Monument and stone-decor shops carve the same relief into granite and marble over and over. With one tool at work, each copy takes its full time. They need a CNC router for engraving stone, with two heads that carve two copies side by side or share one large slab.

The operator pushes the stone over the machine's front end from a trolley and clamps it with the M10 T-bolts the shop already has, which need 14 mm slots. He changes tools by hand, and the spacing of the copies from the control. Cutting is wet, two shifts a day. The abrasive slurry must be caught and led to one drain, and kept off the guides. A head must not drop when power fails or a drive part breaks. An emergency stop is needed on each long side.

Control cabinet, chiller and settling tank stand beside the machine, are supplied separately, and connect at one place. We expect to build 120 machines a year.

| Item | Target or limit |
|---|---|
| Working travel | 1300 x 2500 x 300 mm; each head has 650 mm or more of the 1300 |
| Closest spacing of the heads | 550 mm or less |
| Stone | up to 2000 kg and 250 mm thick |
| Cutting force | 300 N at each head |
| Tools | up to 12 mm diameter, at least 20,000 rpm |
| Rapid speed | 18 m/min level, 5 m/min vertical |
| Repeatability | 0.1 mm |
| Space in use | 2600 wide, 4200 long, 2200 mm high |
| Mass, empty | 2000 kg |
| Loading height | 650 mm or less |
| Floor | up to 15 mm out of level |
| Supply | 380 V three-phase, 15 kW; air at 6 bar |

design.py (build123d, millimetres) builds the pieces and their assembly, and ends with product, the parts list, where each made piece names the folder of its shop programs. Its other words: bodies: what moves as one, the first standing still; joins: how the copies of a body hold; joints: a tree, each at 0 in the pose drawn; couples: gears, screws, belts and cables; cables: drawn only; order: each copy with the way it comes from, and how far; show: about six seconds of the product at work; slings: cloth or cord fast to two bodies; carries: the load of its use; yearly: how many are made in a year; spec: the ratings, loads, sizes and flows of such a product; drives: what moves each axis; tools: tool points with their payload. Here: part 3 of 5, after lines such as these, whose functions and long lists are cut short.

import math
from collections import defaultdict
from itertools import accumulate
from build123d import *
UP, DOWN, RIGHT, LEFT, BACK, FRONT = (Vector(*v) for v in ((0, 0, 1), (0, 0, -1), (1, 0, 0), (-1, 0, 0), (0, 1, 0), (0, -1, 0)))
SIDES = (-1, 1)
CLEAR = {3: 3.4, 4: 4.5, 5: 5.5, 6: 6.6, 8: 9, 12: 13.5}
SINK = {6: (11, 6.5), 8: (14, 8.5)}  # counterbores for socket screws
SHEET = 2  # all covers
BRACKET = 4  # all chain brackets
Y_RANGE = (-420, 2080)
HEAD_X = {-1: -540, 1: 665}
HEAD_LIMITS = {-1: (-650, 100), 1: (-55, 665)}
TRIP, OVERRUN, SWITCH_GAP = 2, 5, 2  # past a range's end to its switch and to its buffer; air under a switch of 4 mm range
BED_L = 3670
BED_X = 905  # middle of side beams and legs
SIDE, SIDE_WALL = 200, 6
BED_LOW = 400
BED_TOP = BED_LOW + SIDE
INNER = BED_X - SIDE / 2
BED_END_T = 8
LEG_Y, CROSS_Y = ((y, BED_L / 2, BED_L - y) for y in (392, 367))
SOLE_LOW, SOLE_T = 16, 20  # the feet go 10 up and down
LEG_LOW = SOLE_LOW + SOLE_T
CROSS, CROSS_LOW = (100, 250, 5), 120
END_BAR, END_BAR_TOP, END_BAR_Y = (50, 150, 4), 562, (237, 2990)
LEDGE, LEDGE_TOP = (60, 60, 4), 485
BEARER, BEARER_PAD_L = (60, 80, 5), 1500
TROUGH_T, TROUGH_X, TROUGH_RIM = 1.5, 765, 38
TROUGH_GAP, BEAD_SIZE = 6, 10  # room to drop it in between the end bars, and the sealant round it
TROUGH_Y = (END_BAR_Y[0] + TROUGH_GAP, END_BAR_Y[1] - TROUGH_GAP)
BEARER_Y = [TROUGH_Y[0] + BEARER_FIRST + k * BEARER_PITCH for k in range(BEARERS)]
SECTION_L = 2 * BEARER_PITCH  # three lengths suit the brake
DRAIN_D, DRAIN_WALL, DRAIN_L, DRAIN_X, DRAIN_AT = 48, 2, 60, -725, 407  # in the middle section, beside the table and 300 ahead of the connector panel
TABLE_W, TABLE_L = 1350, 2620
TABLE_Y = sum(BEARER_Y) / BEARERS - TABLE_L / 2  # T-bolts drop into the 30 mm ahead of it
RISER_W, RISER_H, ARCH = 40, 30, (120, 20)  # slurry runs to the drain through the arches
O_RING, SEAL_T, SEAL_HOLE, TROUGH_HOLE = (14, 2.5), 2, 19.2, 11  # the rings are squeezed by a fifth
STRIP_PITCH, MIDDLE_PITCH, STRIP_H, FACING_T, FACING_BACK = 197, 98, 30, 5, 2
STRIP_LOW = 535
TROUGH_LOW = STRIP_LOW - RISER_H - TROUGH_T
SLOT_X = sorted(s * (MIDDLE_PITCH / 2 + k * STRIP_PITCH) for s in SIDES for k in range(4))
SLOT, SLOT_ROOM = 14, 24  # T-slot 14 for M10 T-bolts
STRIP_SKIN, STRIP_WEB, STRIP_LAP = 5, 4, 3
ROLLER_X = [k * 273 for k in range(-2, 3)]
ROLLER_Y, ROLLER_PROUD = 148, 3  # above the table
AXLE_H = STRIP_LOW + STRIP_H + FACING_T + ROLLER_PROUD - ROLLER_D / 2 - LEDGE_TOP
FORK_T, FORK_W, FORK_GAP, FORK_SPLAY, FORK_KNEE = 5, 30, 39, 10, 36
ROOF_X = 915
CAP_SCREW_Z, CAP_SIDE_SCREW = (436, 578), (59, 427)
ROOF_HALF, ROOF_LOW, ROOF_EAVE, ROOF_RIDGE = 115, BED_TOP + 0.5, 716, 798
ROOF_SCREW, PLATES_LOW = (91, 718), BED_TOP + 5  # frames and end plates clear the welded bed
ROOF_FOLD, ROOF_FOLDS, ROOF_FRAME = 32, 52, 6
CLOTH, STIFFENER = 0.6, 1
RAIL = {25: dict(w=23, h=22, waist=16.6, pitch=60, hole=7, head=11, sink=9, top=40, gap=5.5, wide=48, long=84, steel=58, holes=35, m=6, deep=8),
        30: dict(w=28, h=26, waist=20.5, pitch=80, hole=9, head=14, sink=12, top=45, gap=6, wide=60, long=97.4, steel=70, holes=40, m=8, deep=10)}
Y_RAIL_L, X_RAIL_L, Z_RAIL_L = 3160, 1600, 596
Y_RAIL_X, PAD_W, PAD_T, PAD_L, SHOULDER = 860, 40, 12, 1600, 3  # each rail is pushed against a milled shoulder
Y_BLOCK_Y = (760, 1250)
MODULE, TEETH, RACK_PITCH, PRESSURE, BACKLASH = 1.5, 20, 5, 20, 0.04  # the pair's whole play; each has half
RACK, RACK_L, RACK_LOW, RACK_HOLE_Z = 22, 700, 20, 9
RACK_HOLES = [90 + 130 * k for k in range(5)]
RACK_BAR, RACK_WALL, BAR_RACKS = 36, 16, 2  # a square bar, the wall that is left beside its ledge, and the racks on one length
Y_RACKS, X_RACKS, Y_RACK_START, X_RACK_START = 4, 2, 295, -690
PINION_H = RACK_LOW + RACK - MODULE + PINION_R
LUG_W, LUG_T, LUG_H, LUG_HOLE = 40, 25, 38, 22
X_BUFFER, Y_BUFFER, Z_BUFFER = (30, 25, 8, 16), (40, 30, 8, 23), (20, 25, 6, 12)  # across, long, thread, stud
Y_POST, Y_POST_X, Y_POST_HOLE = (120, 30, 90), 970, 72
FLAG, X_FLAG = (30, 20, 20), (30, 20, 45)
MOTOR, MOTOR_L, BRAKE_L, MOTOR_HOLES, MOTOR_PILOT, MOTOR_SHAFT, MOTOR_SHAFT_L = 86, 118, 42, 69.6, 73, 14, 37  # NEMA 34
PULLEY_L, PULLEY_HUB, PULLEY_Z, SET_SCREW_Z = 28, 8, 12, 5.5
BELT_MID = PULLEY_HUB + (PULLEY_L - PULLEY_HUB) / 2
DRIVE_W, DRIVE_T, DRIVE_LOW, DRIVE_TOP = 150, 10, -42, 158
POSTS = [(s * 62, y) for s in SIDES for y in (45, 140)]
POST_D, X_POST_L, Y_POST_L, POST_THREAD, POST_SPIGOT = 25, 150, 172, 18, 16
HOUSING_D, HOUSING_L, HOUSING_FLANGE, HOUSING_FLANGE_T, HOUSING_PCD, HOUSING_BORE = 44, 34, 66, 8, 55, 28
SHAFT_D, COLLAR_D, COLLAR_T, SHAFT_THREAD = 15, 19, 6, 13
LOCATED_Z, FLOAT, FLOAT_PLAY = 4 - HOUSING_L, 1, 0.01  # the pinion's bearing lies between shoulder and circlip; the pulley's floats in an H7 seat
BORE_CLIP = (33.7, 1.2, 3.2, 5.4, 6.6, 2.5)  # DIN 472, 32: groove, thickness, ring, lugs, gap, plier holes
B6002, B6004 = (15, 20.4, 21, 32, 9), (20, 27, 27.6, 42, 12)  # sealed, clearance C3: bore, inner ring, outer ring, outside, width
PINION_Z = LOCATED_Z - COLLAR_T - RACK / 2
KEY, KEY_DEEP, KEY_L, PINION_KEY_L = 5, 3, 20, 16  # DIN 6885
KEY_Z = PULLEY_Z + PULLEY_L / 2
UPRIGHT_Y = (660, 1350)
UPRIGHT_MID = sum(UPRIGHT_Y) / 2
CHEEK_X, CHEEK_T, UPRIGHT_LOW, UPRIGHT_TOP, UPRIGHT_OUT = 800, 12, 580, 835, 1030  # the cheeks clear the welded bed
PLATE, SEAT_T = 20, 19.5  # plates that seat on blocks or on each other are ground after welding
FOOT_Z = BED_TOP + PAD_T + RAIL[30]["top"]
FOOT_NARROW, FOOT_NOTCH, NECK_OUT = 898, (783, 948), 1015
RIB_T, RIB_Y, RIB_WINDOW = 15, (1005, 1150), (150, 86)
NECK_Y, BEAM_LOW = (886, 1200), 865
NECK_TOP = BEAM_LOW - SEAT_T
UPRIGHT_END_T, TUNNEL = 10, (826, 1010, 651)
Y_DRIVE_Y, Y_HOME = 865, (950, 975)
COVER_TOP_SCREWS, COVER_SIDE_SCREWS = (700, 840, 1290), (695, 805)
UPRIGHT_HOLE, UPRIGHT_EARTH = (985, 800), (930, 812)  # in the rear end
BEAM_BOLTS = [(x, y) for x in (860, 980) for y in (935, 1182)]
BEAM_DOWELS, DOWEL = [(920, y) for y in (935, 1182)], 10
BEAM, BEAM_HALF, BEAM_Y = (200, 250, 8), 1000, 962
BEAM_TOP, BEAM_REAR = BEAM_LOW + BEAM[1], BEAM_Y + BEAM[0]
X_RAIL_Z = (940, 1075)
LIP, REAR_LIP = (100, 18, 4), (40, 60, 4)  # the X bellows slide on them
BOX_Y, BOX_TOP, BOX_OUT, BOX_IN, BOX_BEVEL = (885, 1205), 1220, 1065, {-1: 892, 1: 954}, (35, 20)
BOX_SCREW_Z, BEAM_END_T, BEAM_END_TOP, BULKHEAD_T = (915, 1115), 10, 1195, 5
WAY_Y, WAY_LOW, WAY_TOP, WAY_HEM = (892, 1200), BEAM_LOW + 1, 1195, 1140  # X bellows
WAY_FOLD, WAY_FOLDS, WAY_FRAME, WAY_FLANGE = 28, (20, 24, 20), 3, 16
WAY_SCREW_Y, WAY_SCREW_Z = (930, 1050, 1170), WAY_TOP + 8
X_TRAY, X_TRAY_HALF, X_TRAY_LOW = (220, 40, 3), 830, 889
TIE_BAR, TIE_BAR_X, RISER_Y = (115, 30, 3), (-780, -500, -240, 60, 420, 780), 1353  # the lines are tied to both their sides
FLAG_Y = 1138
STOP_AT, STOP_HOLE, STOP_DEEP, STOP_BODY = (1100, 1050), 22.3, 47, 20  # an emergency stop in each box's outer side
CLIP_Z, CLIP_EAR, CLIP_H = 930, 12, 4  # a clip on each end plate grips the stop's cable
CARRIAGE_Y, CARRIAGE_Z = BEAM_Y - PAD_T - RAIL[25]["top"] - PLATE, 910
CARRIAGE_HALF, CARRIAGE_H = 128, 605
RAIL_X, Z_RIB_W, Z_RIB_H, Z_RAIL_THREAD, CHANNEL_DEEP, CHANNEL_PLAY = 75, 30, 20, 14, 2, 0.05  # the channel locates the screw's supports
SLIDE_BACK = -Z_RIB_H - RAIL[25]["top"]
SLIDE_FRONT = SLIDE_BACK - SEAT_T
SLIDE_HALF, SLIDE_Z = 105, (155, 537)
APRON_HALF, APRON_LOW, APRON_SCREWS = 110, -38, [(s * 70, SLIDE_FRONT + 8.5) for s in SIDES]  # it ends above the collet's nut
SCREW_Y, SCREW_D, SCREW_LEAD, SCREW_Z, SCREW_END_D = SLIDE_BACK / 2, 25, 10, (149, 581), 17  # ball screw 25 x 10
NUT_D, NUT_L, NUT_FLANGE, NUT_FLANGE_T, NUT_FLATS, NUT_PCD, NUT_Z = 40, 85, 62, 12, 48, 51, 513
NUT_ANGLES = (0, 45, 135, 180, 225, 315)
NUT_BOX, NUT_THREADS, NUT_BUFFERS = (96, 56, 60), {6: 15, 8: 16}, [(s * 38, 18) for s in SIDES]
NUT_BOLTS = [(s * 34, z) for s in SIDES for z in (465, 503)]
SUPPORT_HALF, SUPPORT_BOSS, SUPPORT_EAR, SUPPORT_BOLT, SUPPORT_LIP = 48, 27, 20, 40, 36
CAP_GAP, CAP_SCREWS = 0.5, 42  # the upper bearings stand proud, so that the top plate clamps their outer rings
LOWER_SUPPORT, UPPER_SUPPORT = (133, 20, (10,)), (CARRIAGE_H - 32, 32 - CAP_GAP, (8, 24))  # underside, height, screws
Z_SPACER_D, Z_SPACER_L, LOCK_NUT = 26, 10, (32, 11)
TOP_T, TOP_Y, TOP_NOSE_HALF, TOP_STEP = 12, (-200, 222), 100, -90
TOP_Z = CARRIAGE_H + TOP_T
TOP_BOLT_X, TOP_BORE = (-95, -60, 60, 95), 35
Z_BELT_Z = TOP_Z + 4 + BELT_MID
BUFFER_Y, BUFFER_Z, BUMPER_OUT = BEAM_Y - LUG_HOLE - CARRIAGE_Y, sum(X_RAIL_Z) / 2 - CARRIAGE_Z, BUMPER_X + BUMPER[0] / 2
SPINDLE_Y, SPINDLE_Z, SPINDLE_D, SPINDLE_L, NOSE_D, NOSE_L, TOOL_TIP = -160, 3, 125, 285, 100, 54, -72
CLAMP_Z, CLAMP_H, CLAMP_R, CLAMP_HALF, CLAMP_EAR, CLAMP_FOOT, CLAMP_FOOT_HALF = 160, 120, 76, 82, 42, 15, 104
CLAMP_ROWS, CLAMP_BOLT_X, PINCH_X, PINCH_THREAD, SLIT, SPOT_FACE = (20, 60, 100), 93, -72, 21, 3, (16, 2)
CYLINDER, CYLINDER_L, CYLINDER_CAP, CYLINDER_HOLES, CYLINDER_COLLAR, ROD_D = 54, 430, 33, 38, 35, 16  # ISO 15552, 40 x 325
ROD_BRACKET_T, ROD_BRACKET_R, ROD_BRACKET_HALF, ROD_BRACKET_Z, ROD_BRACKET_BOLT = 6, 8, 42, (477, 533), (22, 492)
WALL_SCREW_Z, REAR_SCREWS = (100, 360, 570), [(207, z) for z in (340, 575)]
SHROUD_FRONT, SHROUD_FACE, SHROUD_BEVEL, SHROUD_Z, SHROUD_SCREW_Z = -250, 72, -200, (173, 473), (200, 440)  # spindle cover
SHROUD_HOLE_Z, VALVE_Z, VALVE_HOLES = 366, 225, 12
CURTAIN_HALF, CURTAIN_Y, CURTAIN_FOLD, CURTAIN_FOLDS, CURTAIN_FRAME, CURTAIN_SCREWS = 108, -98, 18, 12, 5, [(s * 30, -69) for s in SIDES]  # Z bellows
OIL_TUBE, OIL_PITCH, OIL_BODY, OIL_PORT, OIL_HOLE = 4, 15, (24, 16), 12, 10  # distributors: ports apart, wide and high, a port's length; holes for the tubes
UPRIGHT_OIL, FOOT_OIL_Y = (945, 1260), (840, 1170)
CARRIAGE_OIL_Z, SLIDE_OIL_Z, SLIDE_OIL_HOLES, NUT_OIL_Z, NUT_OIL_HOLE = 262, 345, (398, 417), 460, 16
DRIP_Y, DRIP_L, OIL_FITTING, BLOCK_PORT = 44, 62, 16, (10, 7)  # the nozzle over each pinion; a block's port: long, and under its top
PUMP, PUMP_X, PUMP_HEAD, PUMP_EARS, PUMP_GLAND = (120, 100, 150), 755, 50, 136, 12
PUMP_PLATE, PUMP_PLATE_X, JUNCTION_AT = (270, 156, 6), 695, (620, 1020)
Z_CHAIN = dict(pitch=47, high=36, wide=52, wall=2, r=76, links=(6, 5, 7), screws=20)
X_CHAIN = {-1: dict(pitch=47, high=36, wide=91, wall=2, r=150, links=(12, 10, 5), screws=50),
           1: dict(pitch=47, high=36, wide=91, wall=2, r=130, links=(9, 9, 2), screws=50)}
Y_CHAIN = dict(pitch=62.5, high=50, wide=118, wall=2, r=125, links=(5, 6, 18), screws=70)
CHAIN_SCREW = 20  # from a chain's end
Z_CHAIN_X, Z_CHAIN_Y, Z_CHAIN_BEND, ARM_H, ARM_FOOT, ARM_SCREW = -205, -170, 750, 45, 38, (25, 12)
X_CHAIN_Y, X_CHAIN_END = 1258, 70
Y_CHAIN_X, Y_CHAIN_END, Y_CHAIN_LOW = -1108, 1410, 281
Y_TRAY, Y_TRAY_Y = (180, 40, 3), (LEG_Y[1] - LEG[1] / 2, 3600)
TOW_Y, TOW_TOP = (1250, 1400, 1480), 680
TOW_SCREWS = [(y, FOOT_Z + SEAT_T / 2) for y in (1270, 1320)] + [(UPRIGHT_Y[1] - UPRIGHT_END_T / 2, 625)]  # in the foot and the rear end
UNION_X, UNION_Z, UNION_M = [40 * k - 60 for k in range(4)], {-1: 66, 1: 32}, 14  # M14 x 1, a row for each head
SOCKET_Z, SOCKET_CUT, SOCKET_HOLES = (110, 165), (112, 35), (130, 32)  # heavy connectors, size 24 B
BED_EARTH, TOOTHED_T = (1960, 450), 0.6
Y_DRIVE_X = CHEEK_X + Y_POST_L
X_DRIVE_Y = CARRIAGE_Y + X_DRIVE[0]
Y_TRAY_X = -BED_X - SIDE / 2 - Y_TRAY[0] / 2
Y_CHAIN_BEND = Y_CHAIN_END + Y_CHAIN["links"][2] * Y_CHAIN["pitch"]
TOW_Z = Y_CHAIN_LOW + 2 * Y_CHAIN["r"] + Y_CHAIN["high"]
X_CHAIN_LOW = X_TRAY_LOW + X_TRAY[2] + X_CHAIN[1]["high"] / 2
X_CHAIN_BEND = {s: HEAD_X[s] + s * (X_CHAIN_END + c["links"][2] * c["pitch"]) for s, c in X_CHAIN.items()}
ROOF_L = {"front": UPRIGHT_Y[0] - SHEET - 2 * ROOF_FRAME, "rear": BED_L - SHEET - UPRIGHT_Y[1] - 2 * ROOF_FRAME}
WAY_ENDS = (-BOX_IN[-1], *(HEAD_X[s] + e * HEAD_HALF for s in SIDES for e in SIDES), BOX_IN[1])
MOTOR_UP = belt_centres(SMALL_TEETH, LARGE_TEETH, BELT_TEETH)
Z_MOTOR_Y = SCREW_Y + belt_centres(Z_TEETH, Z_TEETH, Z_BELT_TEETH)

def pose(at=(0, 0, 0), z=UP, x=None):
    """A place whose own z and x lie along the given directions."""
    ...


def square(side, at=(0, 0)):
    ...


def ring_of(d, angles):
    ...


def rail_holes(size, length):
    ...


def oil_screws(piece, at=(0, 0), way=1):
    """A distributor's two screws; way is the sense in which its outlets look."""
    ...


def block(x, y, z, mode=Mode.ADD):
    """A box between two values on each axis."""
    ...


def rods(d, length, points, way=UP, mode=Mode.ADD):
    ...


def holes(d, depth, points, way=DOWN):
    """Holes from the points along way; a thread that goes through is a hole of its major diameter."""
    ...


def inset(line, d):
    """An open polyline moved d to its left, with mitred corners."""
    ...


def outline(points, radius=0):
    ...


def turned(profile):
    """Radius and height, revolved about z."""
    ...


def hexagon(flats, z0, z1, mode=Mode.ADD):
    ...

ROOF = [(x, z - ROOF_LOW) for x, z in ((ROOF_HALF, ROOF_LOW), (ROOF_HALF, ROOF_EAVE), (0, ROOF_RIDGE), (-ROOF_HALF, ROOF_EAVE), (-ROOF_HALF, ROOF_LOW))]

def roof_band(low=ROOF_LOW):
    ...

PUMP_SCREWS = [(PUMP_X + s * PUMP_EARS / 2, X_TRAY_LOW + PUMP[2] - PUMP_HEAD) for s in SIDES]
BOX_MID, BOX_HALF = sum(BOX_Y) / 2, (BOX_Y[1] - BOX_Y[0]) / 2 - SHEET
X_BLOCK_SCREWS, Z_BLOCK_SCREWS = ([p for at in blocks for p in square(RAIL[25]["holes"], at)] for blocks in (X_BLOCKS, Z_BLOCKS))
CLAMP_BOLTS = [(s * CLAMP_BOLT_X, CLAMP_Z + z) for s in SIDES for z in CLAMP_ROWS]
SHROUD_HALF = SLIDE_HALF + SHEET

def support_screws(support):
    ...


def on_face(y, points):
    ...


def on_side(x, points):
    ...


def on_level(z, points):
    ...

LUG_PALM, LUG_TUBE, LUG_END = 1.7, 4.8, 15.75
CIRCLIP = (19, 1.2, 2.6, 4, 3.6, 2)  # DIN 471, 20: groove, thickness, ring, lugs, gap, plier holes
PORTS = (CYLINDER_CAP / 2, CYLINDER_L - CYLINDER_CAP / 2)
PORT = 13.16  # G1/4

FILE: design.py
def make_cylinder_rod():
    """From the shoulder of its M12 x 1.25 thread."""
    long = CYLINDER_L - CYLINDER_CAP + 36  # the piston has 12 to spare at each end of the slide's range
    with BuildPart() as rod:
        turned([(0, -24), (5.2, -24), (6, -23), (6, 0), (ROD_D / 2, 0), (ROD_D / 2, long - 39), (19.9, long - 39), (19.9, long), (0, long)])
    return rod.part


def make_cylinder_cap():
    with BuildPart() as cap:
        with BuildSketch(Plane.XY.offset(-8)):
            RectangleRounded(CYLINDER + 12, CYLINDER + 12, 14)
        extrude(amount=20)
        fillet(cap.edges().group_by(Axis.Z)[-1], 8)
        with BuildSketch():
            RectangleRounded(CYLINDER - 0.6, CYLINDER - 0.6, 4.7)  # a push fit
        extrude(amount=-8, mode=Mode.SUBTRACT)
    return cap.part


ELBOW = (14.5, 23)  # height of the tube's axis, and its reach


def make_air_elbow():
    with BuildPart() as elbow:
        hexagon(16, 0, 5.5)
        rods(PORT, 7, [(0, 0, 0)], DOWN)
        rods(15, ELBOW[0] + 8, [(0, 0, 0)])
        rods(14, ELBOW[1], [(0, 0, ELBOW[0])], RIGHT)
        holes(4, ELBOW[0] + 10, [(0, 0, -7)], UP)
        holes(8.2, ELBOW[1], [(0, 0, ELBOW[0])], RIGHT)
    return elbow.part


def make_silencer():
    with BuildPart() as silencer:
        hexagon(15, 0, 4)
        rods(PORT, 7, [(0, 0, 0)], DOWN)
        rods(12, 6, [(0, 0, 0)])
    return silencer.part


VALVE_OUT, VALVE_ENDS = 11, (-24, 26)
HOSE_STRAIGHT, HOSE_R, BEAD, BEADS = 98, 200, 14, 18


def make_water_valve():
    """Its saddle lies on y = 0, the valve stands toward -y."""
    with BuildPart() as valve:
        block((-18, 18), (-3, 0), (-8, 8))
        rods(13, VALVE_ENDS[1] - VALVE_ENDS[0], [(0, -VALVE_OUT, VALVE_ENDS[0])])
        block((-4, 4), (-VALVE_OUT, 0), (-8, 8))
        rods(19, 7, [(0, -VALVE_OUT, z) for z in (-17, 10)])
        rods(7, 14, [(0, -VALVE_OUT, 0)], FRONT)
        block((-2, 2), (-VALVE_OUT - 18, -VALVE_OUT - 13), (-11, 11))  # handle
        holes(6, VALVE_ENDS[1] - VALVE_ENDS[0], [(0, -VALVE_OUT, VALVE_ENDS[0])], UP)
        holes(8.2, 14, [(0, -VALVE_OUT, VALVE_ENDS[1])])  # push-in, for the 8 mm tube
        holes(CLEAR[4], 3, [(s * VALVE_HOLES, 0, 0) for s in SIDES], FRONT)
    return valve.part


def bead_place(k):
    turn = max(k * BEAD - HOSE_STRAIGHT, 0) / HOSE_R
    return pose((0, HOSE_R * (1 - math.cos(turn)) - VALVE_OUT, VALVE_ENDS[0] - min(k * BEAD, HOSE_STRAIGHT) - HOSE_R * math.sin(turn)), (0, math.sin(turn), -math.cos(turn)))


def make_jointed_hose():
    with BuildPart() as bead:
        turned([(3, 0), (6.5, 0), (8, 3), (7.6, 7), (4.6, 11), (4.6, BEAD + 1), (3.3, BEAD + 1)])
    with BuildPart() as hose:
        with Locations(*[bead_place(k) for k in range(BEADS)]):
            add(bead.part)
    return hose.part


def make_nozzle():
    with BuildPart() as nozzle:
        turned([(4.7, 0), (6.5, 0), (8, 3), (7.6, 8), (4, 16), (2.6, 27), (1.5, 27), (3, 1), (4.7, 1)])
    return nozzle.part


SPLITTER = (38, 7)  # length, and each outlet from the middle


def make_water_splitter():
    """Push-in Y: the inlet is on z = 0, the two outlets look along +z."""
    long, off = SPLITTER
    with BuildPart() as splitter:
        rods(14, long / 2, [(0, 0, 0)])
        with BuildSketch(Plane.XY.offset(long / 2 - 2)):
            SlotCenterToCenter(2 * off, 14.5)
        extrude(amount=long / 2 + 2)
        holes(8, long / 2 + 6, [(0, 0, 0)], UP)
        holes(8, long / 2 - 3, [(s * off, 0, long) for s in SIDES])
    return splitter.part


def make_home_switch(reach, length):
    """M12 x 1 inductive barrel with its lock nut, which seats on z = 0."""
    with BuildPart() as switch:
        rods(12, length, [(0, 0, -reach)])
        hexagon(17, 0, 4)
    return switch.part


UNION_L, SOCKET_DEEP = 24, 45


def make_union():
    with BuildPart() as union:
        hexagon(17, 0, 6)
        rods(UNION_M, UNION_L + 12, [(0, 0, -UNION_L)])
        holes(8.2, UNION_L + 12, [(0, 0, 12)])
    return union.part


def make_heavy_socket():
    with BuildPart() as socket:
        with BuildSketch():
            RectangleRounded(SOCKET_HOLES[0] + 10, SOCKET_HOLES[1] + 11, 4)
        extrude(amount=4)
        block((-58, 58), (-20, 20), (4, 28))
        block((-55, 55), (-17, 17), (-SOCKET_DEEP, 0))  # closed hood over the terminals
        block((-54, 54), (-16, 16), (14, 28), Mode.SUBTRACT)
        with GridLocations(*SOCKET_HOLES, 2, 2):
            Hole(CLEAR[4] / 2, 4)
    return socket.part


def make_stop_station():
    """Seats on z = 0; behind the panel are M22 x 1.5 and the body with its two break contacts."""
    with BuildPart() as station:
        turned([(0, -STOP_DEEP), (STOP_BODY / 2, -STOP_DEEP), (STOP_BODY / 2, -13), (11, -13), (11, 0), (14.75, 0), (14.75, 10), (13.75, 11), (9, 11), (9, 8), (11, 8), (11, 5), (0, 5)])
    return station.part


def make_stop_button():
    """Its plunger is captive in the station's collar."""
    with BuildPart() as button:
        turned([(0, 5), (11, 5), (11, 8), (9, 8), (9, 20), (20, 20), (20, 30), (13, 38), (0, 39)])
    return button.part


def pleats(ridge, fold, folds, z0, z1):
    """Folded cloth along z, whose ridges follow the polyline and whose valleys lie to its left."""
    step = (z1 - z0) / (2 * folds)
    wall = CLOTH * math.hypot(fold, step) / step
    deep = lambda k: (fold - wall) * (k % 2)
    add(Solid.make_loft([Wire.make_polygon([(*p, z0 + k * step) for p in inset(ridge, deep(k)) + inset(ridge, deep(k) + wall)[::-1]]) for k in range(2 * folds + 1)], ruled=True))


def end_frames(sketch, t, length):
    for z in (0, length - t):
        extrude(Plane.XY.offset(z) * sketch, amount=t, dir=UP)


def make_y_bellows(length):
    """Roof-shaped, with a stiffener at each end; y is the height over its hem."""
    with BuildPart() as bellows:
        end_frames(roof_band(), STIFFENER, length)
        pleats(ROOF, ROOF_FOLD, ROOF_FOLDS, STIFFENER, length - STIFFENER)
    return bellows.part


def make_x_bellows(k):
    """Over the beam's face and top; x runs to the rear and y up from its front hem."""
    deep, high, length = WAY_Y[1] - WAY_Y[0], WAY_TOP - WAY_LOW, WAY_ENDS[2 * k + 1] - WAY_ENDS[2 * k]
    ridge = [(deep, WAY_HEM - WAY_LOW), (deep, high), (0, high), (0, 0)]
    with BuildSketch() as frame:
        add(outline([ridge[0], (deep, high + WAY_FLANGE), (0, high + WAY_FLANGE), ridge[-1]] + inset(ridge, WAY_FOLD + 1)[::-1]))
        with Locations(*[(y - WAY_Y[0], WAY_SCREW_Z - WAY_LOW) for y in WAY_SCREW_Y]):
            Circle(CLEAR[5] / 2, mode=Mode.SUBTRACT)
        with Locations((CARRIAGE_Y + PLATE / 2 - WAY_Y[0], CARRIAGE_Z + WALL_SCREW_Z[0] - WAY_LOW)):
            Circle(5.5, mode=Mode.SUBTRACT)  # clears a screw head
    with BuildPart() as bellows:
        end_frames(frame.sketch, WAY_FRAME, length)
        pleats(ridge, WAY_FOLD, WAY_FOLDS[k], WAY_FRAME, length - WAY_FRAME)
    return bellows.part


def make_z_bellows():
    length, edge = CARRIAGE_H - SLIDE_Z[1], [(-CURTAIN_HALF, CURTAIN_Y), (CURTAIN_HALF, CURTAIN_Y)]
    with BuildPart() as bellows:
        end_frames(outline(edge + [(x, SLIDE_BACK - 1) for x, _ in edge[::-1]]), CURTAIN_FRAME, length)
        pleats(edge, CURTAIN_FOLD, CURTAIN_FOLDS, CURTAIN_FRAME, length - CURTAIN_FRAME)
        holes(CLEAR[5], CURTAIN_FRAME, on_level(CURTAIN_FRAME, CURTAIN_SCREWS))
        holes(5, CURTAIN_FRAME, on_level(length, CURTAIN_SCREWS))
    return bellows.part


def make_drag_chain(chain, inner_foot):
    """About the middle of its bend, which bulges toward +x; the fixed run lies at y = -r. Each end has a foot: the moving one inside or outside the loop."""
    p, h, w, t, r, (fixed, bent, moving) = (chain[k] for k in ("pitch", "high", "wide", "wall", "r", "links"))
    pins = [Vector(-p * k, -r) for k in range(fixed, 0, -1)] + [Vector(*q) for q in ring_of(2 * r, [180 * k / bent - 90 for k in range(bent + 1)])] + [Vector(-p * k, r) for k in range(1, moving + 1)]
    pins[0], pins[-1] = pins[0] + RIGHT * h / 2, pins[-1] + RIGHT * h / 2
    links = [(pose((a + b) / 2, UP, b - a), (b - a).length) for a, b in zip(pins, pins[1:])]
    feet = [(-p * fixed, -r - h / 2, 1), (-p * moving, r - h / 2, 1) if inner_foot else (-p * moving, r + h / 2, -1)]
    with BuildPart() as part:
        for odd in (0, 1):  # outer and inner cheeks take turns
            with BuildSketch() as cheeks:
                for at, long in links[odd::2]:
                    with Locations(at):
                        SlotCenterToCenter(long, h - 1 - odd)
            for s in SIDES:
                extrude(Plane.XY.offset(s * (w / 2 - odd * (t - 0.5))) * cheeks.sketch, amount=t, dir=DOWN * s)
        with Locations(*[at for at, _ in links[1:-1]]):  # cross bars
            with Locations((0, h / 2 - t), (0, t - h / 2)):
                Box(0.42 * p, t, w - 2 * t + 1)
        for x, y, way in feet:
            block((x + 4, x + CHAIN_SCREW + 14), (y, y + way * t), (1 - w / 2, w / 2 - 1))
            with Locations((x, y + way * t / 2, 0)):  # comb for the cable ties
                with Locations(*[(-2, 0, 12 * k - 6 * (w // 12 - 1)) for k in range(w // 12)]):
                    Box(14, t, 6)
            holes(CLEAR[5], t, [(x + CHAIN_SCREW, y, s * chain["screws"] / 2) for s in SIDES], BACK * way)
    return part.part


# ---- Putting it together ----

PLACES, BODIES, JOINS, ORDER = defaultdict(list), defaultdict(list), [], []
JOINTS, COUPLES, DRIVES, SLINGS, TOOLS, CABLES = [], [], [], [], [], []
HAND = {-1: "left", 1: "right"}
HERE = Location()
WASHER_T, THIN_NUT, TRAVEL = 1.6, 6, 100
ELBOW_WAY = {-1: LEFT, 1: LEFT.rotate(Axis.Y, 40)}


def numbers(v):
    return [round(c, 3) + 0.0 for c in Vector(v)]


class Bench:
    """Records where copies go, on which body and in which order. Places and ways are given in its own frame."""

    def __init__(self, body, frame=HERE, steps=ORDER):
        self.body, self.frame, self.steps = body, frame, steps

    def at(self, frame=HERE, body=None):
        return Bench(body or self.body, self.frame * frame, self.steps)

    def aside(self, frame=HERE):
        """A bench for a weldment or a unit that goes in as one."""
        return Bench(self.body, self.frame * frame, [])

    def point(self, p):
        return numbers((self.frame * Pos(Vector(p))).position)

    def way(self, v):
        return numbers((self.frame * Pos(Vector(v))).position - self.frame.position)

    def lay(self, piece, *places):
        names = [f"{piece}-{len(PLACES[piece]) + k + 1}" for k in range(len(places))]
        PLACES[piece] += [self.frame * p for p in places]
        BODIES[self.body] += names
        return names

    def step(self, names, way):
        """way is a direction, a whole move, a list of moves outward, or a word for what is wound in place."""
        if isinstance(way, str):
            how = {"in_place": way}
        elif isinstance(way, list):
            how = {"path": [self.way(move) for move in way]}
        else:
            how = {"from": self.way(way.normalized()), "travel": round(way.length) if way.length > 1.5 else TRAVEL}
        self.steps.append({"put": names, **how})
        return names

    def put(self, piece, place, way, join=None, *to):
        name = self.step(self.lay(piece, place), way)[0]
        JOINS.extend([name, other, join] for other in to)
        return name

    def weld(self, piece, place, way, *to):
        return self.put(piece, place, way, "weld", *to)

    def fit(self, piece, points, way, comes=None):
        """Copies that stand on the points with their own z along way."""
        return self.step(self.lay(piece, *[pose(p, way) for p in points]), comes or way)

    def screw(self, piece, points, way, washer=None, comes=None):
        if washer:
            self.fit(washer, points, way)
            points = [Vector(p) + way * WASHER_T for p in points]
        return self.fit(piece, points, way, comes)

    def clinch(self, sheet, m, points, way):
        JOINS.extend([nut, sheet, "press"] for nut in self.fit(f"Clinch nut M{m}", points, way, way * 10))

    def bolt(self, screw, points, way, grip, comes=None):
        """Screws through grip, with self-locking nuts."""
        self.screw(screw, points, way, comes=comes)
        self.fit("Nut M5", [Vector(p) - way * grip for p in points], -way, way * -20)

    def earth(self, at, way, wire, screw):
        """A ring terminal under a screw of its own, on a toothed washer that bites into a spot masked from the coat."""
        self.fit("Toothed washer", [at], way)
        self.put("Earth lug", pose(Vector(at) + way * TOOTHED_T, way, wire), way)
        self.screw(screw, [Vector(at) + way * (TOOTHED_T + LUG_PALM)], way)

    def distributor(self, piece, place):
        self.at(place).put(piece, HERE, UP)
        self.at(place).screw("Screw M5x25", on_level(OIL_BODY[1], oil_screws(piece)), UP)

    def mount(self, name, group, way):
        self.steps.append({"group": name, "steps": group.steps})
        self.step([f"@{name}"], way)

    def joint(self, name, on, at, axis, travel=None):
        JOINTS.append({"name": name, "type": "slide" if travel else "hinge", "on": on, "moves": self.body, "at": self.point(at), "axis": self.way(axis), **({"range": list(travel)} if travel else {})})


def flat_on_upright(s, z):
    return Pos(s * CHEEK_X, UPRIGHT_MID, z)


def rack_frame(out, start, mesh, z):
    """The rack bar's place: the rack's middle is at mesh along out, and it begins at start."""
    along = out.cross(UP)
    return pose(out * (mesh - RACK / 2) + Vector(*map(abs, along)) * start + UP * z, UP, along)


Y_RACK = {s: rack_frame(RIGHT * s, Y_RACK_START + (s > 0) * Y_RACKS * RACK_L, Y_DRIVE_X + PINION_Z, BED_TOP) for s in SIDES}
X_RACK = rack_frame(BACK, X_RACK_START, X_DRIVE_Y + PINION_Z, BEAM_TOP)
Y_STOPS = {e: y + end + e * (OVERRUN + Y_BUFFER[1]) for e, y, end in zip(SIDES, UPRIGHT_Y, Y_RANGE)}  # the posts' faces
X_ENDS = {s: HEAD_LIMITS[s][s > 0] for s in SIDES}
X_STOPS = {s: X_ENDS[s] + s * (BUMPER_OUT + OVERRUN + X_BUFFER[1]) for s in SIDES}  # the lugs' faces; 5 J and 700 N squeeze a buffer by 4, with 13 of room behind it
TRAY_REAR = BEAM_REAR + X_TRAY[0]
PUMP_PLACE, JUNCTION_PLACE = Pos(PUMP_X, TRAY_REAR + PUMP_PLATE[2], X_TRAY_LOW), pose((JUNCTION_AT[0], TRAY_REAR, JUNCTION_AT[1]), FRONT, LEFT)
UPRIGHT_OIL_PLACE = {s: pose((s * UPRIGHT_OIL[0], UPRIGHT_OIL[1], FOOT_Z + SEAT_T), UP, LEFT) for s in SIDES}
CARRIAGE_OIL_PLACE, SLIDE_OIL_PLACE = pose((0, PLATE, CARRIAGE_OIL_Z), BACK), pose((0, SLIDE_FRONT, SLIDE_OIL_Z), FRONT)


def rail_on(bench, piece, size, length, screw):
    name = bench.put(piece, HERE, UP)
    bench.screw(screw, [(x, 0, RAIL[size]["h"] - RAIL[size]["sink"]) for x in rail_holes(size, length)], UP)
    return name


def racks_on(bench, count):
    """Each is clamped down on the ledge, and a gauge rack across the joint sets its pitch to the last."""
    racks = [bench.put("Rack", Pos(k * RACK_L, RACK / 2, RACK_LOW), UP) for k in range(count)]
    bench.screw("Screw M6x30", [(k * RACK_L + x, RACK - SINK[6][1], RACK_LOW + RACK_HOLE_Z) for k in range(count) for x in RACK_HOLES], BACK)
    return racks

def weld_bed(bed):
    across = lambda piece, y, z, way, to: bed.weld(piece, Pos(0, y, z), way, *to)
    beams, legs = [], []
    for s in SIDES:
        x = s * BED_X
        beam = bed.put("Side beam", pose((x, BED_L / 2, BED_LOW + SIDE / 2), UP, FRONT * s), UP)
        for y, way in ((SHEET + BED_END_T, FRONT), (BED_L - SHEET - BED_END_T, BACK)):
            bed.weld("Bed end plate", pose((x, y, BED_LOW + SIDE / 2), way, UP.cross(way)), way, beam)
        legs.append([bed.weld("Leg", pose((x, y, (BED_LOW + LEG_LOW) / 2), BACK, UP), DOWN, beam) for y in LEG_Y])
        for y, leg in zip(LEG_Y, legs[-1]):
            bed.weld("Sole plate", Pos(x, y, SOLE_LOW), DOWN, leg)
        for e in SIDES:
            bed.weld("Y rail pad", pose((s * Y_RAIL_X, (BED_L + e * PAD_L) / 2, BED_TOP), UP, BACK * s), UP, beam)
        for k in range(0, Y_RACKS, BAR_RACKS):
            bed.weld("Y rack bar", Y_RACK[s] * Pos(k * RACK_L, 0), UP, beam)
        bed.weld("Bellows skid", pose((x + s * SIDE / 2, BED_L / 2, BED_TOP), DOWN, BACK * s), RIGHT * s, beam)
        for e, end in zip(SIDES, Y_RANGE):
            bed.weld("Y stop post", pose((s * Y_POST_X, Y_STOPS[e], BED_TOP), RIGHT * e, BACK * e), UP, beam)
            bed.weld("Switch flag", pose((s * Y_HOME[0], Y_HOME[1] + end + e * (TRIP + FLAG[0] / 2), BED_TOP), UP, BACK), UP, beam)
        beams.append(beam)
    for y, pair in zip(CROSS_Y, zip(*legs)):
        across("Cross member", y, CROSS_LOW + CROSS[1] / 2, UP, pair)
    for y in BEARER_Y:
        top = TROUGH_LOW - SEAL_T - PAD_T
        across("Bearer pad", y, top, UP, [across("Bearer", y, top - BEARER[1] / 2, UP, beams)])
    bars = [across("End bar", y + e * END_BAR[0] / 2, END_BAR_TOP - END_BAR[1] / 2, UP, beams) for e, y in zip(SIDES, END_BAR_Y)]
    ledge = across("Ledge", END_BAR_Y[0] - END_BAR[0] - LEDGE[0] / 2, LEDGE_TOP - LEDGE[1] / 2, UP, beams + bars[:1])
    for x in ROLLER_X:
        for s in SIDES:
            bed.weld("Fork cheek", pose((x, ROLLER_Y, LEDGE_TOP), UP, RIGHT * s), UP, ledge)
    bed.weld("Y chain tray", pose((Y_TRAY_X, Y_TRAY_Y[0], Y_CHAIN_LOW - Y_TRAY[2]), UP, BACK), LEFT, *legs[0][1:])


def lay_table(bed):
    bed.fit("Seal spacer", [(0, y, TROUGH_LOW - SEAL_T) for y in BEARER_Y], UP)
    bed.fit("O-ring", [(x, y, TROUGH_LOW - SEAL_T / 2) for x in SLOT_X for y in BEARER_Y], UP)
    trough = bed.aside(Pos(0, TROUGH_Y[0], TROUGH_LOW))
    first = trough.put("Trough section", HERE, UP)
    second = trough.weld("Trough middle section", Pos(0, SECTION_L), BACK, first)
    last = trough.weld("Trough rear section", Pos(0, 2 * SECTION_L), BACK, second)
    ends = [trough.weld("Trough end", pose((0, y, TROUGH_T), FRONT), UP, section) for y, section in ((TROUGH_T, first), (TROUGH_Y[1] - TROUGH_Y[0], last))]
    drain = trough.weld("Drain pipe", Pos(DRAIN_X, SECTION_L + DRAIN_AT, -DRAIN_L), DOWN, second)
    bed.mount("trough", trough, UP)
    bed.put("Drain elbow", Pos(DRAIN_X, TROUGH_Y[0] + SECTION_L + DRAIN_AT, TROUGH_LOW - DRAIN_L), DOWN, "glue", drain)
    for k, (s, y, end) in enumerate(zip(SIDES, TROUGH_Y, ends), 1):
        bed.put("Rim sealant", pose((s * INNER, sum(TROUGH_Y) / 2, END_BAR_TOP + TROUGH_T), UP, BACK * s), "poured", "glue", first, f"Side beam-{k}")
        bed.put("End sealant", Pos(0, y + s * TROUGH_GAP / 2, END_BAR_TOP - 2), "poured", "glue", end, f"End bar-{k}")
    bed.fit("Table riser", [(0, y, STRIP_LOW - RISER_H) for y in BEARER_Y], UP)
    along = lambda x, z=STRIP_LOW: pose((x, TABLE_Y + TABLE_L / 2, z), UP, FRONT if x > 0 else BACK)
    lapped = lambda x: [RIGHT * math.copysign(SLOT, x), UP * TRAVEL]
    for x in sorted(((a + b) / 2 for a, b in zip(SLOT_X, SLOT_X[1:])), key=abs):
        kind = "Table" if x else "Middle"
        base = bed.put(f"{kind} strip", along(x), lapped(x))
        bed.put(f"{kind} facing", along(x, STRIP_LOW + STRIP_H), UP, "glue", base)
    for x in (SLOT_X[0], SLOT_X[-1]):
        bed.put("Edge strip", along(x), lapped(x))
    bed.screw("Screw M8x50", [(x, y, STRIP_LOW + 2 * STRIP_LAP) for x in SLOT_X for y in BEARER_Y], UP)  # stainless, set with thread sealant


def fit_rollers(bed):
    for k, x in enumerate(ROLLER_X, 1):
        axle = bed.aside(pose((x, ROLLER_Y, LEDGE_TOP + AXLE_H), RIGHT))
        wheel = axle.at(body=f"roller {k}")
        wheel.put("Roller", HERE, UP)
        axle.put("Roller sleeve", Pos(0, 0, -FORK_GAP / 2), UP)
        wheel.joint(wheel.body, bed.body, (0, 0, 0), UP)
        bed.mount(f"roller {k} on its sleeve", axle, UP)
    for piece, s in (("Axle bolt", 1), ("Axle nut", -1)):
        bed.fit(piece, [(x + s * (FORK_GAP / 2 + FORK_T), ROLLER_Y, LEDGE_TOP + AXLE_H) for x in ROLLER_X], RIGHT * s)


def key_place(d, z):
    return pose((d / 2 - KEY_DEEP, 0, z), RIGHT, UP)


def pulley_on(bench, piece, bore, z):
    """Key, pulley and set screw on a shaft along z. Every screw in what turns is set with thread locker."""
    bench.put("Key 20", key_place(bore, KEY_Z), RIGHT)
    pulley = bench.put(piece, Pos(0, 0, z), UP)
    bench.fit("Set screw", [(bore / 2 + KEY - KEY_DEEP + 5, 0, z + SET_SCREW_Z)], RIGHT)
    return pulley


def motor_on(bench, piece, rotor, leads, plate, pulley, pulley_z):
    """A stepper under a plate that lies on z = 0, with its pulley above it."""
    turning = bench.at(body=rotor)
    pair = bench.step(bench.lay(piece, pose(x=UP.cross(leads))) + turning.lay(f"{piece} rotor", HERE), DOWN)
    bench.screw("Screw M6x30", on_level(-9, square(MOTOR_HOLES)), DOWN)
    bench.fit("Nut M6", on_level(plate, square(MOTOR_HOLES)), UP)
    turning.joint(rotor, bench.body, (0, 0, 0), UP)
    return pair, pulley_on(turning, pulley, MOTOR_SHAFT, pulley_z)


def rack_drive(unit, name, axis, sense, leads, rack):
    """Stepper, 3:1 belt and pinion shaft on one plate. sense is +1 if the axis runs along the unit's own x."""
    shaft = unit.at(body=f"{name} pinion")
    unit.put("Drive plate", HERE, UP)
    housing = unit.put("Bearing housing", HERE, DOWN)
    unit.screw("Screw M5x16", on_level(-HOUSING_FLANGE_T, ring_of(HOUSING_PCD, range(45, 360, 90))), DOWN)
    bearing = lambda z, way: unit.step(unit.lay("Outer ring 6002", Pos(0, 0, z)) + shaft.lay("Inner ring 6002", Pos(0, 0, z)), way)
    located = bearing(LOCATED_Z, DOWN)
    unit.put("Bore circlip", Pos(0, 0, LOCATED_Z - BORE_CLIP[1]), DOWN, "snap", housing)
    spindle = shaft.put("Pinion shaft", HERE, DOWN)
    shaft.put("Bearing spacer", Pos(0, 0, LOCATED_Z + B6002[4]), UP)
    floating = bearing(DRIVE_T - B6002[4], UP)
    JOINS.extend([[located[0], housing, "press"], [located[1], spindle, "press"], [floating[1], spindle, "press"]])
    unit.fit("Drip nozzle", [(0, DRIP_Y, 0)], DOWN)
    shaft.put("Pulley spacer", Pos(0, 0, DRIVE_T), UP)
    large = pulley_on(shaft, "Large pulley", SHAFT_D, PULLEY_Z)
    shaft.screw("Screw M6x12", [(0, 0, PULLEY_Z + PULLEY_L)], UP, "Large washer")
    shaft.put("Key 16", key_place(SHAFT_D, PINION_Z), RIGHT)
    pinion = shaft.put("Pinion", Pos(0, 0, PINION_Z), DOWN)
    shaft.screw("Screw M6x12", [(0, 0, PINION_Z - RACK / 2)], DOWN, "Large washer")
    shaft.joint(shaft.body, unit.body, (0, 0, 0), UP)
    motor, small = motor_on(unit.at(Pos(0, MOTOR_UP)), "Stepper", f"{name} rotor", leads, DRIVE_T, "Small pulley", PULLEY_Z)
    belt = unit.put("Drive belt", Pos(0, 0, PULLEY_Z + BELT_MID), "wound")  # endless; laid over the pulleys with the motor slid in
    COUPLES.append({"follows": shaft.body, "drive": axis, "ratio": -sense * 360 / (TEETH * RACK_PITCH), "between": [pinion, rack], "unit": True})
    COUPLES.append({"follows": f"{name} rotor", "drive": shaft.body, "between": [small, large], "belt": belt})
    DRIVES.append({"joint": axis, "by": motor, "rated": 700, "peak": 1400, "speed": 333})  # 4 N m at 600 rpm and 8 at a crawl, 3:1, at 15.9 mm


def fit_upright(bed, gantry, s):
    rail = bed.at(pose((s * Y_RAIL_X, BED_L / 2, BED_TOP + PAD_T), UP, BACK))
    rail_on(rail, "Y rail", 30, Y_RAIL_L, "Screw M8x25")
    for y, way in zip(Y_BLOCK_Y, (LEFT, RIGHT)):
        rail.at(body=gantry.body).put("Y block", pose((y - BED_L / 2, 0, 0), UP, -way), way)
    racks = racks_on(bed.at(Y_RACK[s]), Y_RACKS)
    for e, y in Y_STOPS.items():
        bed.fit("Y buffer", [(s * Y_POST_X, y, BED_TOP + Y_POST_HOLE)], FRONT * e)

    out, drive = RIGHT * s, pose((s * Y_DRIVE_X, Y_DRIVE_Y, BED_TOP + PINION_H), RIGHT * s, BACK * s)
    upright = gantry.aside()
    cheek = upright.put("Upright cheek", pose((s * (CHEEK_X - CHEEK_T / 2), UPRIGHT_MID, UPRIGHT_LOW), RIGHT), UP)
    foot = upright.weld(f"Upright foot {HAND[s]}", flat_on_upright(s, FOOT_Z + SEAT_T / 2), out, cheek)
    ribs = [upright.weld("Upright rib", pose((s * (CHEEK_X + NECK_OUT) / 2, y, (FOOT_Z + NECK_TOP) / 2), FRONT), out, cheek, foot) for y in RIB_Y]
    upright.weld(f"Upright top {HAND[s]}", flat_on_upright(s, NECK_TOP - SEAT_T / 2), UP, cheek, *ribs)
    for e, y, piece in zip(SIDES, UPRIGHT_Y, ("Upright end", "Upright rear end")):
        upright.weld(piece, pose((s * CHEEK_X, y - e * UPRIGHT_END_T / 2, UPRIGHT_LOW), FRONT * s, out), BACK * e, cheek, foot)
    for x, y in POSTS:
        upright.at(drive).weld("Y drive post", Pos(x, y, -Y_POST_L), UP, cheek)
    gantry.mount(f"{HAND[s]} upright", upright, UP)
    gantry.screw("Screw M8x30", [(s * x, y, FOOT_Z + SEAT_T) for at in Y_BLOCK_Y for x, y in square(RAIL[30]["holes"], (Y_RAIL_X, at))], UP, "Washer M8")
    gantry.distributor("Upright oil distributor", UPRIGHT_OIL_PLACE[s])
    gantry.fit("Y home switch", [(s * Y_HOME[0], Y_HOME[1], FOOT_Z + SEAT_T)], UP, [UP * 60, out * 200])

    unit = gantry.aside(drive)
    rack_drive(unit, f"Y {HAND[s]}", "Y", s, RIGHT * s, racks[0 if s < 0 else -1])
    gantry.mount(f"{HAND[s]} Y drive", unit, [UP * 6, out * 300])
    gantry.at(drive).screw("Screw M8x25", on_level(DRIVE_T, POSTS), UP, "Washer M8")

    for end, y, bed_end in ((FRONT, UPRIGHT_Y[0], 0), (BACK, UPRIGHT_Y[1], BED_L)):
        cap = bed.at(pose((s * BED_X, bed_end, BED_LOW), UP, UP.cross(end)))
        shift = s * -end.Y
        cap.put(f"End cap {HAND[shift]}", HERE, FRONT)
        cap.screw("Button screw M5x10", [(0, 0, z - BED_LOW) for z in CAP_SCREW_Z], FRONT)
        for e in SIDES:
            cap.screw("Button screw M5x8", [(e * (SIDE / 2 + SHEET), CAP_SIDE_SCREW[0], CAP_SIDE_SCREW[1] - BED_LOW)], RIGHT * e)
        name, front = ("front", SHEET) if end.Y < 0 else ("rear", y)
        bellows, roof = gantry.aside(), lambda along: pose((s * ROOF_X, front + along, ROOF_LOW), FRONT)
        cloth = bellows.put(f"Folding bellows, Y {name}", roof(ROOF_L[name] + ROOF_FRAME), UP)
        for way, along in ((FRONT, ROOF_FRAME), (BACK, ROOF_L[name] + 2 * ROOF_FRAME)):
            bellows.at(body=bed.body if way == end else gantry.body).put("Bellows frame", roof(along), way, "glue", cloth)
        gantry.mount(f"{HAND[s]} {name} bellows", bellows, UP * 300)
        SLINGS.append([cloth, bed.body, gantry.body])
        frame = lambda at: [(s * ROOF_X + e * ROOF_SCREW[0], at, ROOF_SCREW[1]) for e in SIDES]
        bed.screw("Button screw M5x8", frame(bed_end), end)
        gantry.screw("Button screw M5x16", frame(y - end.Y * UPRIGHT_END_T), -end, comes=[end * -20, UP * 200])

    gantry.put("Wall grommet", pose((s * UPRIGHT_HOLE[0], UPRIGHT_Y[1], UPRIGHT_HOLE[1]), BACK, out), BACK)
    gantry.earth((s * UPRIGHT_EARTH[0], UPRIGHT_Y[1], UPRIGHT_EARTH[1]), BACK, UP, "Button screw M5x10")
    if s < 0:
        gantry.put("Tow bracket", Pos(-UPRIGHT_OUT, TOW_Y[1], TOW_Z), LEFT)
        gantry.screw("Button screw M5x12", on_side(-UPRIGHT_OUT - BRACKET, TOW_SCREWS), LEFT)
    gantry.put(f"Upright cover {HAND[s]}", Pos(s * UPRIGHT_OUT, UPRIGHT_MID, UPRIGHT_TOP), out)
    gantry.screw("Button screw M5x10", [(s * (CHEEK_X - CHEEK_T / 2), y, UPRIGHT_TOP + SHEET) for y in COVER_TOP_SCREWS], UP)
    gantry.screw("Button screw M5x10", [(s * (UPRIGHT_OUT + SHEET), y - e * UPRIGHT_END_T / 2, z) for e, y in zip(SIDES, UPRIGHT_Y) for z in COVER_SIDE_SCREWS], out)


def fit_beam(gantry):
    weldment = gantry.aside()
    beam = weldment.put("Beam", Pos(0, BEAM_Y + BEAM[0] / 2, BEAM_LOW + BEAM[1] / 2), UP)
    weldment.weld("Beam lip", Pos(0, NECK_Y[0], BEAM_LOW - LIP[2]), DOWN, beam)
    weldment.weld("Beam rear lip", pose((0, BEAM_REAR, WAY_HEM - 1), DOWN, LEFT), BACK, beam)
    tray = weldment.weld("X chain tray", Pos(0, BEAM_REAR + X_TRAY[0] / 2, X_TRAY_LOW), BACK, beam)
    for x in TIE_BAR_X:
        weldment.weld("Tie bar", pose((x, RISER_Y, X_TRAY_LOW + X_TRAY[2] + TIE_BAR[0] / 2), FRONT, UP), UP, tray)
    weldment.weld("Pump plate", pose((PUMP_PLATE_X, TRAY_REAR + PUMP_PLATE[2], X_TRAY_LOW), FRONT), BACK, tray)
    weldment.weld("X rack bar", X_RACK, UP, beam)
    for z in X_RAIL_Z:
        weldment.weld("X rail pad", pose((0, BEAM_Y, z), FRONT), FRONT, beam)
    for s in SIDES:
        pad = weldment.weld(f"Beam pad {HAND[s]}", flat_on_upright(s, BEAM_LOW - SEAT_T / 2), DOWN, beam)
        weldment.weld("Bulkhead", pose((s * (BOX_IN[s] + BULKHEAD_T / 2), BOX_MID, BEAM_LOW), RIGHT), UP, beam, pad)
        weldment.weld("Beam end plate", pose((s * (BEAM_HALF + BEAM_END_T / 2), BOX_MID, BEAM_LOW), RIGHT), UP, beam, pad)
        weldment.weld("Stop lug", pose((X_STOPS[s] + s * LUG_T / 2, BEAM_Y, CARRIAGE_Z + BUFFER_Z), FRONT), FRONT, beam)
        weldment.weld("X switch flag", Pos(X_ENDS[s] + s * (TRIP + X_FLAG[0] / 2), FLAG_Y, BEAM_TOP), UP, beam)
    gantry.mount("beam", weldment, UP)
    gantry.distributor("Oil junction", JUNCTION_PLACE)
    gantry.put("Oil pump", PUMP_PLACE, BACK)
    gantry.screw("Button screw M5x8", on_face(PUMP_PLACE.position.Y + 3, PUMP_SCREWS), BACK)
    for s in SIDES:
        gantry.screw("Screw M12x35", [(s * x, y, BEAM_LOW) for x, y in BEAM_BOLTS], UP)
        pins = gantry.fit("Dowel", [(s * x, y, NECK_TOP - 18) for x, y in BEAM_DOWELS], UP)
        JOINS.extend([pin, f"Upright top {HAND[s]}-1", "press"] for pin in pins)
        gantry.fit("X buffer", [(X_STOPS[s], CARRIAGE_Y + BUFFER_Y, CARRIAGE_Z + BUFFER_Z)], LEFT * s)
        clip = gantry.at(pose((s * (BEAM_HALF + BEAM_END_T), STOP_AT[0], CLIP_Z), RIGHT * s, DOWN * s))
        clip.put("Cable clip", HERE, UP)
        clip.screw("Button screw M5x8", [(0, CLIP_EAR, 2)], UP)
    for z in X_RAIL_Z:
        rail = gantry.at(pose((0, BEAM_Y - PAD_T, z), FRONT))
        rail_on(rail, "X rail", 25, X_RAIL_L, "Screw M6x20")
        for s, e in ((s, e) for s in SIDES for e in SIDES):  # from the rail's right end; a head's oil inlets face each other
            x = HEAD_X[s] + e * RAIL_X
            rail.at(body=f"{HAND[s]} head").put("X and Z block", pose((x, 0, 0), UP, LEFT * e), [RIGHT * (X_RAIL_L / 2 + RAIL[25]["long"] / 2 + 5 - x), UP * 200])
    return racks_on(gantry.at(X_RACK), X_RACKS)


def fit_ball_screw(head, slide, s):
    unit = head.aside(Pos(0, SCREW_Y))
    turning, riding, wide = unit.at(body=f"Z {HAND[s]} screw"), unit.at(Pos(0, 0, NUT_Z), slide.body), B6004[4]
    screw, nut = unit.step(turning.lay("Ball screw", Pos(0, 0, SCREW_Z[0])) + riding.lay("Ball nut", HERE), UP)
    riding.put("Nut housing", HERE, DOWN)
    riding.screw("Screw M6x25", on_level(NUT_FLANGE_T, ring_of(NUT_PCD, NUT_ANGLES)), UP)
    riding.fit("Oil fitting", [(0, SLIDE_BACK - SCREW_Y, NUT_OIL_Z - NUT_Z)], FRONT)
    riding.fit("Z buffer", on_level(0, NUT_BUFFERS), UP, UP * 20)
    riding.fit("Z buffer", on_level(-NUT_BOX[2], NUT_BUFFERS), DOWN)
    bearing = lambda kind, z, way: unit.step(unit.lay(f"Outer ring {kind}", Pos(0, 0, z)) + turning.lay(f"Inner ring {kind}", Pos(0, 0, z)), way)
    unit.put("Lower support", Pos(0, 0, LOWER_SUPPORT[0]), DOWN)
    _, floating = bearing(6004, SCREW_Z[0] - wide, DOWN)
    JOINS.append([floating, screw, "press"])
    turning.put("Circlip", Pos(0, 0, SCREW_Z[0] - wide - CIRCLIP[1]), DOWN, "snap", screw)
    upper = unit.put("Upper support", Pos(0, 0, UPPER_SUPPORT[0]), UP)
    located = [bearing(7004, SCREW_Z[1] + k * wide, UP) for k in (0, 1)]
    JOINS.extend(join for outer, inner in located for join in ([outer, upper, "press"], [inner, screw, "press"]))
    turning.put("Screw spacer", Pos(0, 0, CARRIAGE_H), UP)
    turning.put("Lock nut", Pos(0, 0, CARRIAGE_H + Z_SPACER_L), UP)
    turning.joint(turning.body, head.body, (0, 0, SCREW_Z[1]), UP)
    head.mount(f"{HAND[s]} ball screw", unit, FRONT)
    head.screw("Screw M6x30", on_face(CHANNEL_DEEP - SUPPORT_EAR, support_screws(LOWER_SUPPORT) + support_screws(UPPER_SUPPORT)), FRONT)
    COUPLES.append({"follows": turning.body, "drive": f"Z {HAND[s]}", "ratio": -360 / SCREW_LEAD, "between": [screw, nut], "unit": True})
    return turning.body


def fit_spindle(slide, s):
    slide.put("Slide plate", HERE, FRONT)
    slide.screw("Screw M6x20", on_face(SLIDE_FRONT + SINK[6][1], Z_BLOCK_SCREWS), FRONT)
    slide.screw("Screw M8x25", on_face(SLIDE_FRONT + SINK[8][1], NUT_BOLTS), FRONT)  # tightened last, with the nut run up to the fixed bearings, so that the housing centres itself
    slide.distributor("Head oil distributor", SLIDE_OIL_PLACE)
    slide.put("Z apron", Pos(0, SLIDE_BACK, SLIDE_Z[0]), FRONT)
    slide.screw("Button screw M5x10", on_level(SLIDE_Z[0] - SHEET, APRON_SCREWS), DOWN)
    clamp = slide.put("Spindle clamp", Pos(0, SPINDLE_Y, CLAMP_Z), FRONT)
    slide.screw("Screw M8x30", on_face(SLIDE_FRONT - CLAMP_FOOT, CLAMP_BOLTS), FRONT)
    still = slide.at(Pos(0, SPINDLE_Y, SPINDLE_Z))
    turning = still.at(body=f"{HAND[s]} spindle")
    parts = still.lay("Spindle housing", HERE) + turning.lay("Spindle shaft", HERE) + still.lay("Spindle stator", HERE)
    parts += still.lay("Spindle front bearings", HERE) + still.lay("Spindle rear bearings", HERE)
    still.step(parts, UP)
    JOINS.append([parts[0], clamp, "clamp"])
    slide.screw("Screw M8x60", [(PINCH_X, SPINDLE_Y - CLAMP_EAR, CLAMP_Z + z) for z in CLAMP_ROWS], FRONT)
    collet, bit = turning.put("Collet clamp", HERE, DOWN), turning.put("Engraving bit", HERE, DOWN)
    JOINS.append([collet, bit, "clamp"])
    turning.joint(turning.body, slide.body, (0, 0, 0), DOWN)
    DRIVES.append({"joint": turning.body, "by": parts[:2], "rated": 2.2, "peak": 3.3, "speed": 24000 * 6})
    TOOLS.append({"on": bit, "at": turning.point((0, 0, TOOL_TIP)), "payload_kg": 1})
    slide.put("Rod bracket", Pos(0, SLIDE_FRONT, ROD_BRACKET_Z[1]), FRONT)
    slide.screw("Screw M8x25", [(e * ROD_BRACKET_BOLT[0], SLIDE_FRONT - ROD_BRACKET_T, ROD_BRACKET_BOLT[1]) for e in SIDES], FRONT, "Washer M8")


def fit_top(head, slide, s, screw):
    SLINGS.append([head.put("Folding bellows, Z slide", Pos(0, 0, SLIDE_Z[1]), UP), head.body, slide.body])
    for x, y in CURTAIN_SCREWS:
        slide.screw("Button screw M5x12", [(x, y, SLIDE_Z[1] + CURTAIN_FRAME)], UP, comes=[UP * 14, RIGHT * 6 * x])
    top = head.aside(Pos(0, 0, CARRIAGE_H))
    top.put("Top plate", HERE, UP)
    motor, driver = motor_on(top.at(Pos(0, Z_MOTOR_Y)), "Braked stepper", f"Z {HAND[s]} rotor", BACK, TOP_T, "Z motor pulley", Z_BELT_Z - BELT_MID - CARRIAGE_H)
    cylinder = top.at(Pos(0, SPINDLE_Y, TOP_T))
    # The cylinder only carries the slide's weight, 420 N, at a steady pressure; it is no drive.
    rod = cylinder.at(Pos(0, 0, ROD_BRACKET_Z[1] + THIN_NUT - TOP_Z), slide.body)
    barrel, _ = cylinder.step(cylinder.lay("Cylinder barrel", HERE) + rod.lay("Cylinder rod", HERE), UP)
    cylinder.screw("Screw M6x25", on_level(-TOP_T, square(CYLINDER_HOLES)), DOWN)
    rod.fit("Rod nut", [(0, 0, 0)], DOWN)
    cylinder.put("Air elbow", pose((0, -CYLINDER / 2, PORTS[0]), FRONT, ELBOW_WAY[s]), FRONT)
    cylinder.fit("Silencer", [(0, -CYLINDER / 2, PORTS[1])], FRONT)
    if s > 0:
        cylinder.put("Cylinder cap", Pos(0, 0, CYLINDER_L), UP, "press", barrel)
    head.mount(f"{HAND[s]} top plate", top, UP)
    head.screw("Screw M8x30", [(x, PLATE / 2, TOP_Z) for x in TOP_BOLT_X], UP)
    head.screw("Screw M5x25", on_level(TOP_Z, square(CAP_SCREWS, (0, SCREW_Y))), UP)  # tightened before the upper support's foot
    head.screw("Button screw M5x20", on_level(TOP_Z, CURTAIN_SCREWS), UP)
    slide.fit("Rod nut", [(0, SPINDLE_Y, ROD_BRACKET_Z[1] - ROD_BRACKET_T)], DOWN, [DOWN * 15, FRONT * 200])
    hub_up = head.at(pose((0, SCREW_Y, Z_BELT_Z + BELT_MID), DOWN), screw)
    hub_up.put("Key 20", key_place(SCREW_END_D, PULLEY_L / 2), RIGHT)
    driven = hub_up.put("Z screw pulley", HERE, DOWN)
    hub_up.fit("Set screw", [(SCREW_END_D / 2 + KEY - KEY_DEEP + 5, 0, SET_SCREW_Z)], RIGHT)
    belt = head.put("Z belt", Pos(0, SCREW_Y, Z_BELT_Z), "wound")  # endless; laid over the pulleys with the motor slid in
    COUPLES.append({"follows": f"Z {HAND[s]} rotor", "drive": screw, "between": [driver, driven], "belt": belt})
    DRIVES.append({"joint": f"Z {HAND[s]}", "by": motor, "rated": 2000, "peak": 3600, "speed": 100, "brake": True})  # 3.5 and 6.4 N m on a lead of 10


def chain_screws(chain):
    """Heads of the screws in a chain's fixed foot, and in its moving foot if that is inside or outside the loop."""
    (fixed, _, moving), r, h, t = chain["links"], chain["r"], chain["high"] / 2, chain["wall"]
    pair = lambda links, y: [(CHAIN_SCREW - links * chain["pitch"], y, e * chain["screws"] / 2) for e in SIDES]
    return pair(fixed, t - r - h), pair(moving, r - h + t), pair(moving, r + h - t)


def hang_chain(still, moving, piece, chain, place, inner_foot, way, floor=BRACKET):
    """Its links turn on their pins, at one radius."""
    SLINGS.append([still.put(piece, place, way), still.body, moving])
    fixed, inner, outer = chain_screws(chain)
    still, moving = still.at(place), still.at(place, moving)
    still.bolt(f"Button screw M5x{16 if floor == BRACKET else 12}", fixed, BACK, chain["wall"] + floor, [BACK * 18, LEFT * 60])
    way = BACK if inner_foot else FRONT
    moving.bolt("Button screw M5x16", inner if inner_foot else outer, way, chain["wall"] + BRACKET, [way * 18, LEFT * 60])


Z_CHAIN_PLACE = pose((Z_CHAIN_X, Z_CHAIN_Y + Z_CHAIN["r"], Z_CHAIN_BEND), RIGHT, UP)
X_CHAIN_PLACE = {s: pose((X_CHAIN_BEND[s], X_CHAIN_Y, X_CHAIN_LOW + c["r"]), FRONT * s, RIGHT * s) for s, c in X_CHAIN.items()}
Y_CHAIN_PLACE = pose((Y_CHAIN_X, Y_CHAIN_BEND, Y_CHAIN_LOW + Y_CHAIN["high"] / 2 + Y_CHAIN["r"]), RIGHT, BACK)
VALVES = {s: (Pos(0, SHROUD_FRONT, VALVE_Z), pose((-s * SHROUD_HALF, SPINDLE_Y, VALVE_Z), UP, FRONT * s)) for s in SIDES}
NOZZLE_PLACE = bead_place(BEADS - 1) * Pos(0, 0, BEAD)
SPLITTER_PLACE = {s: pose(at, way, way.cross(UP).cross(way)) for s, at, way in ((-1, (-135, -230, 300), Vector(8, -4, -4)), (1, (-175, -200, 362), Vector(7, -3, -5)))}
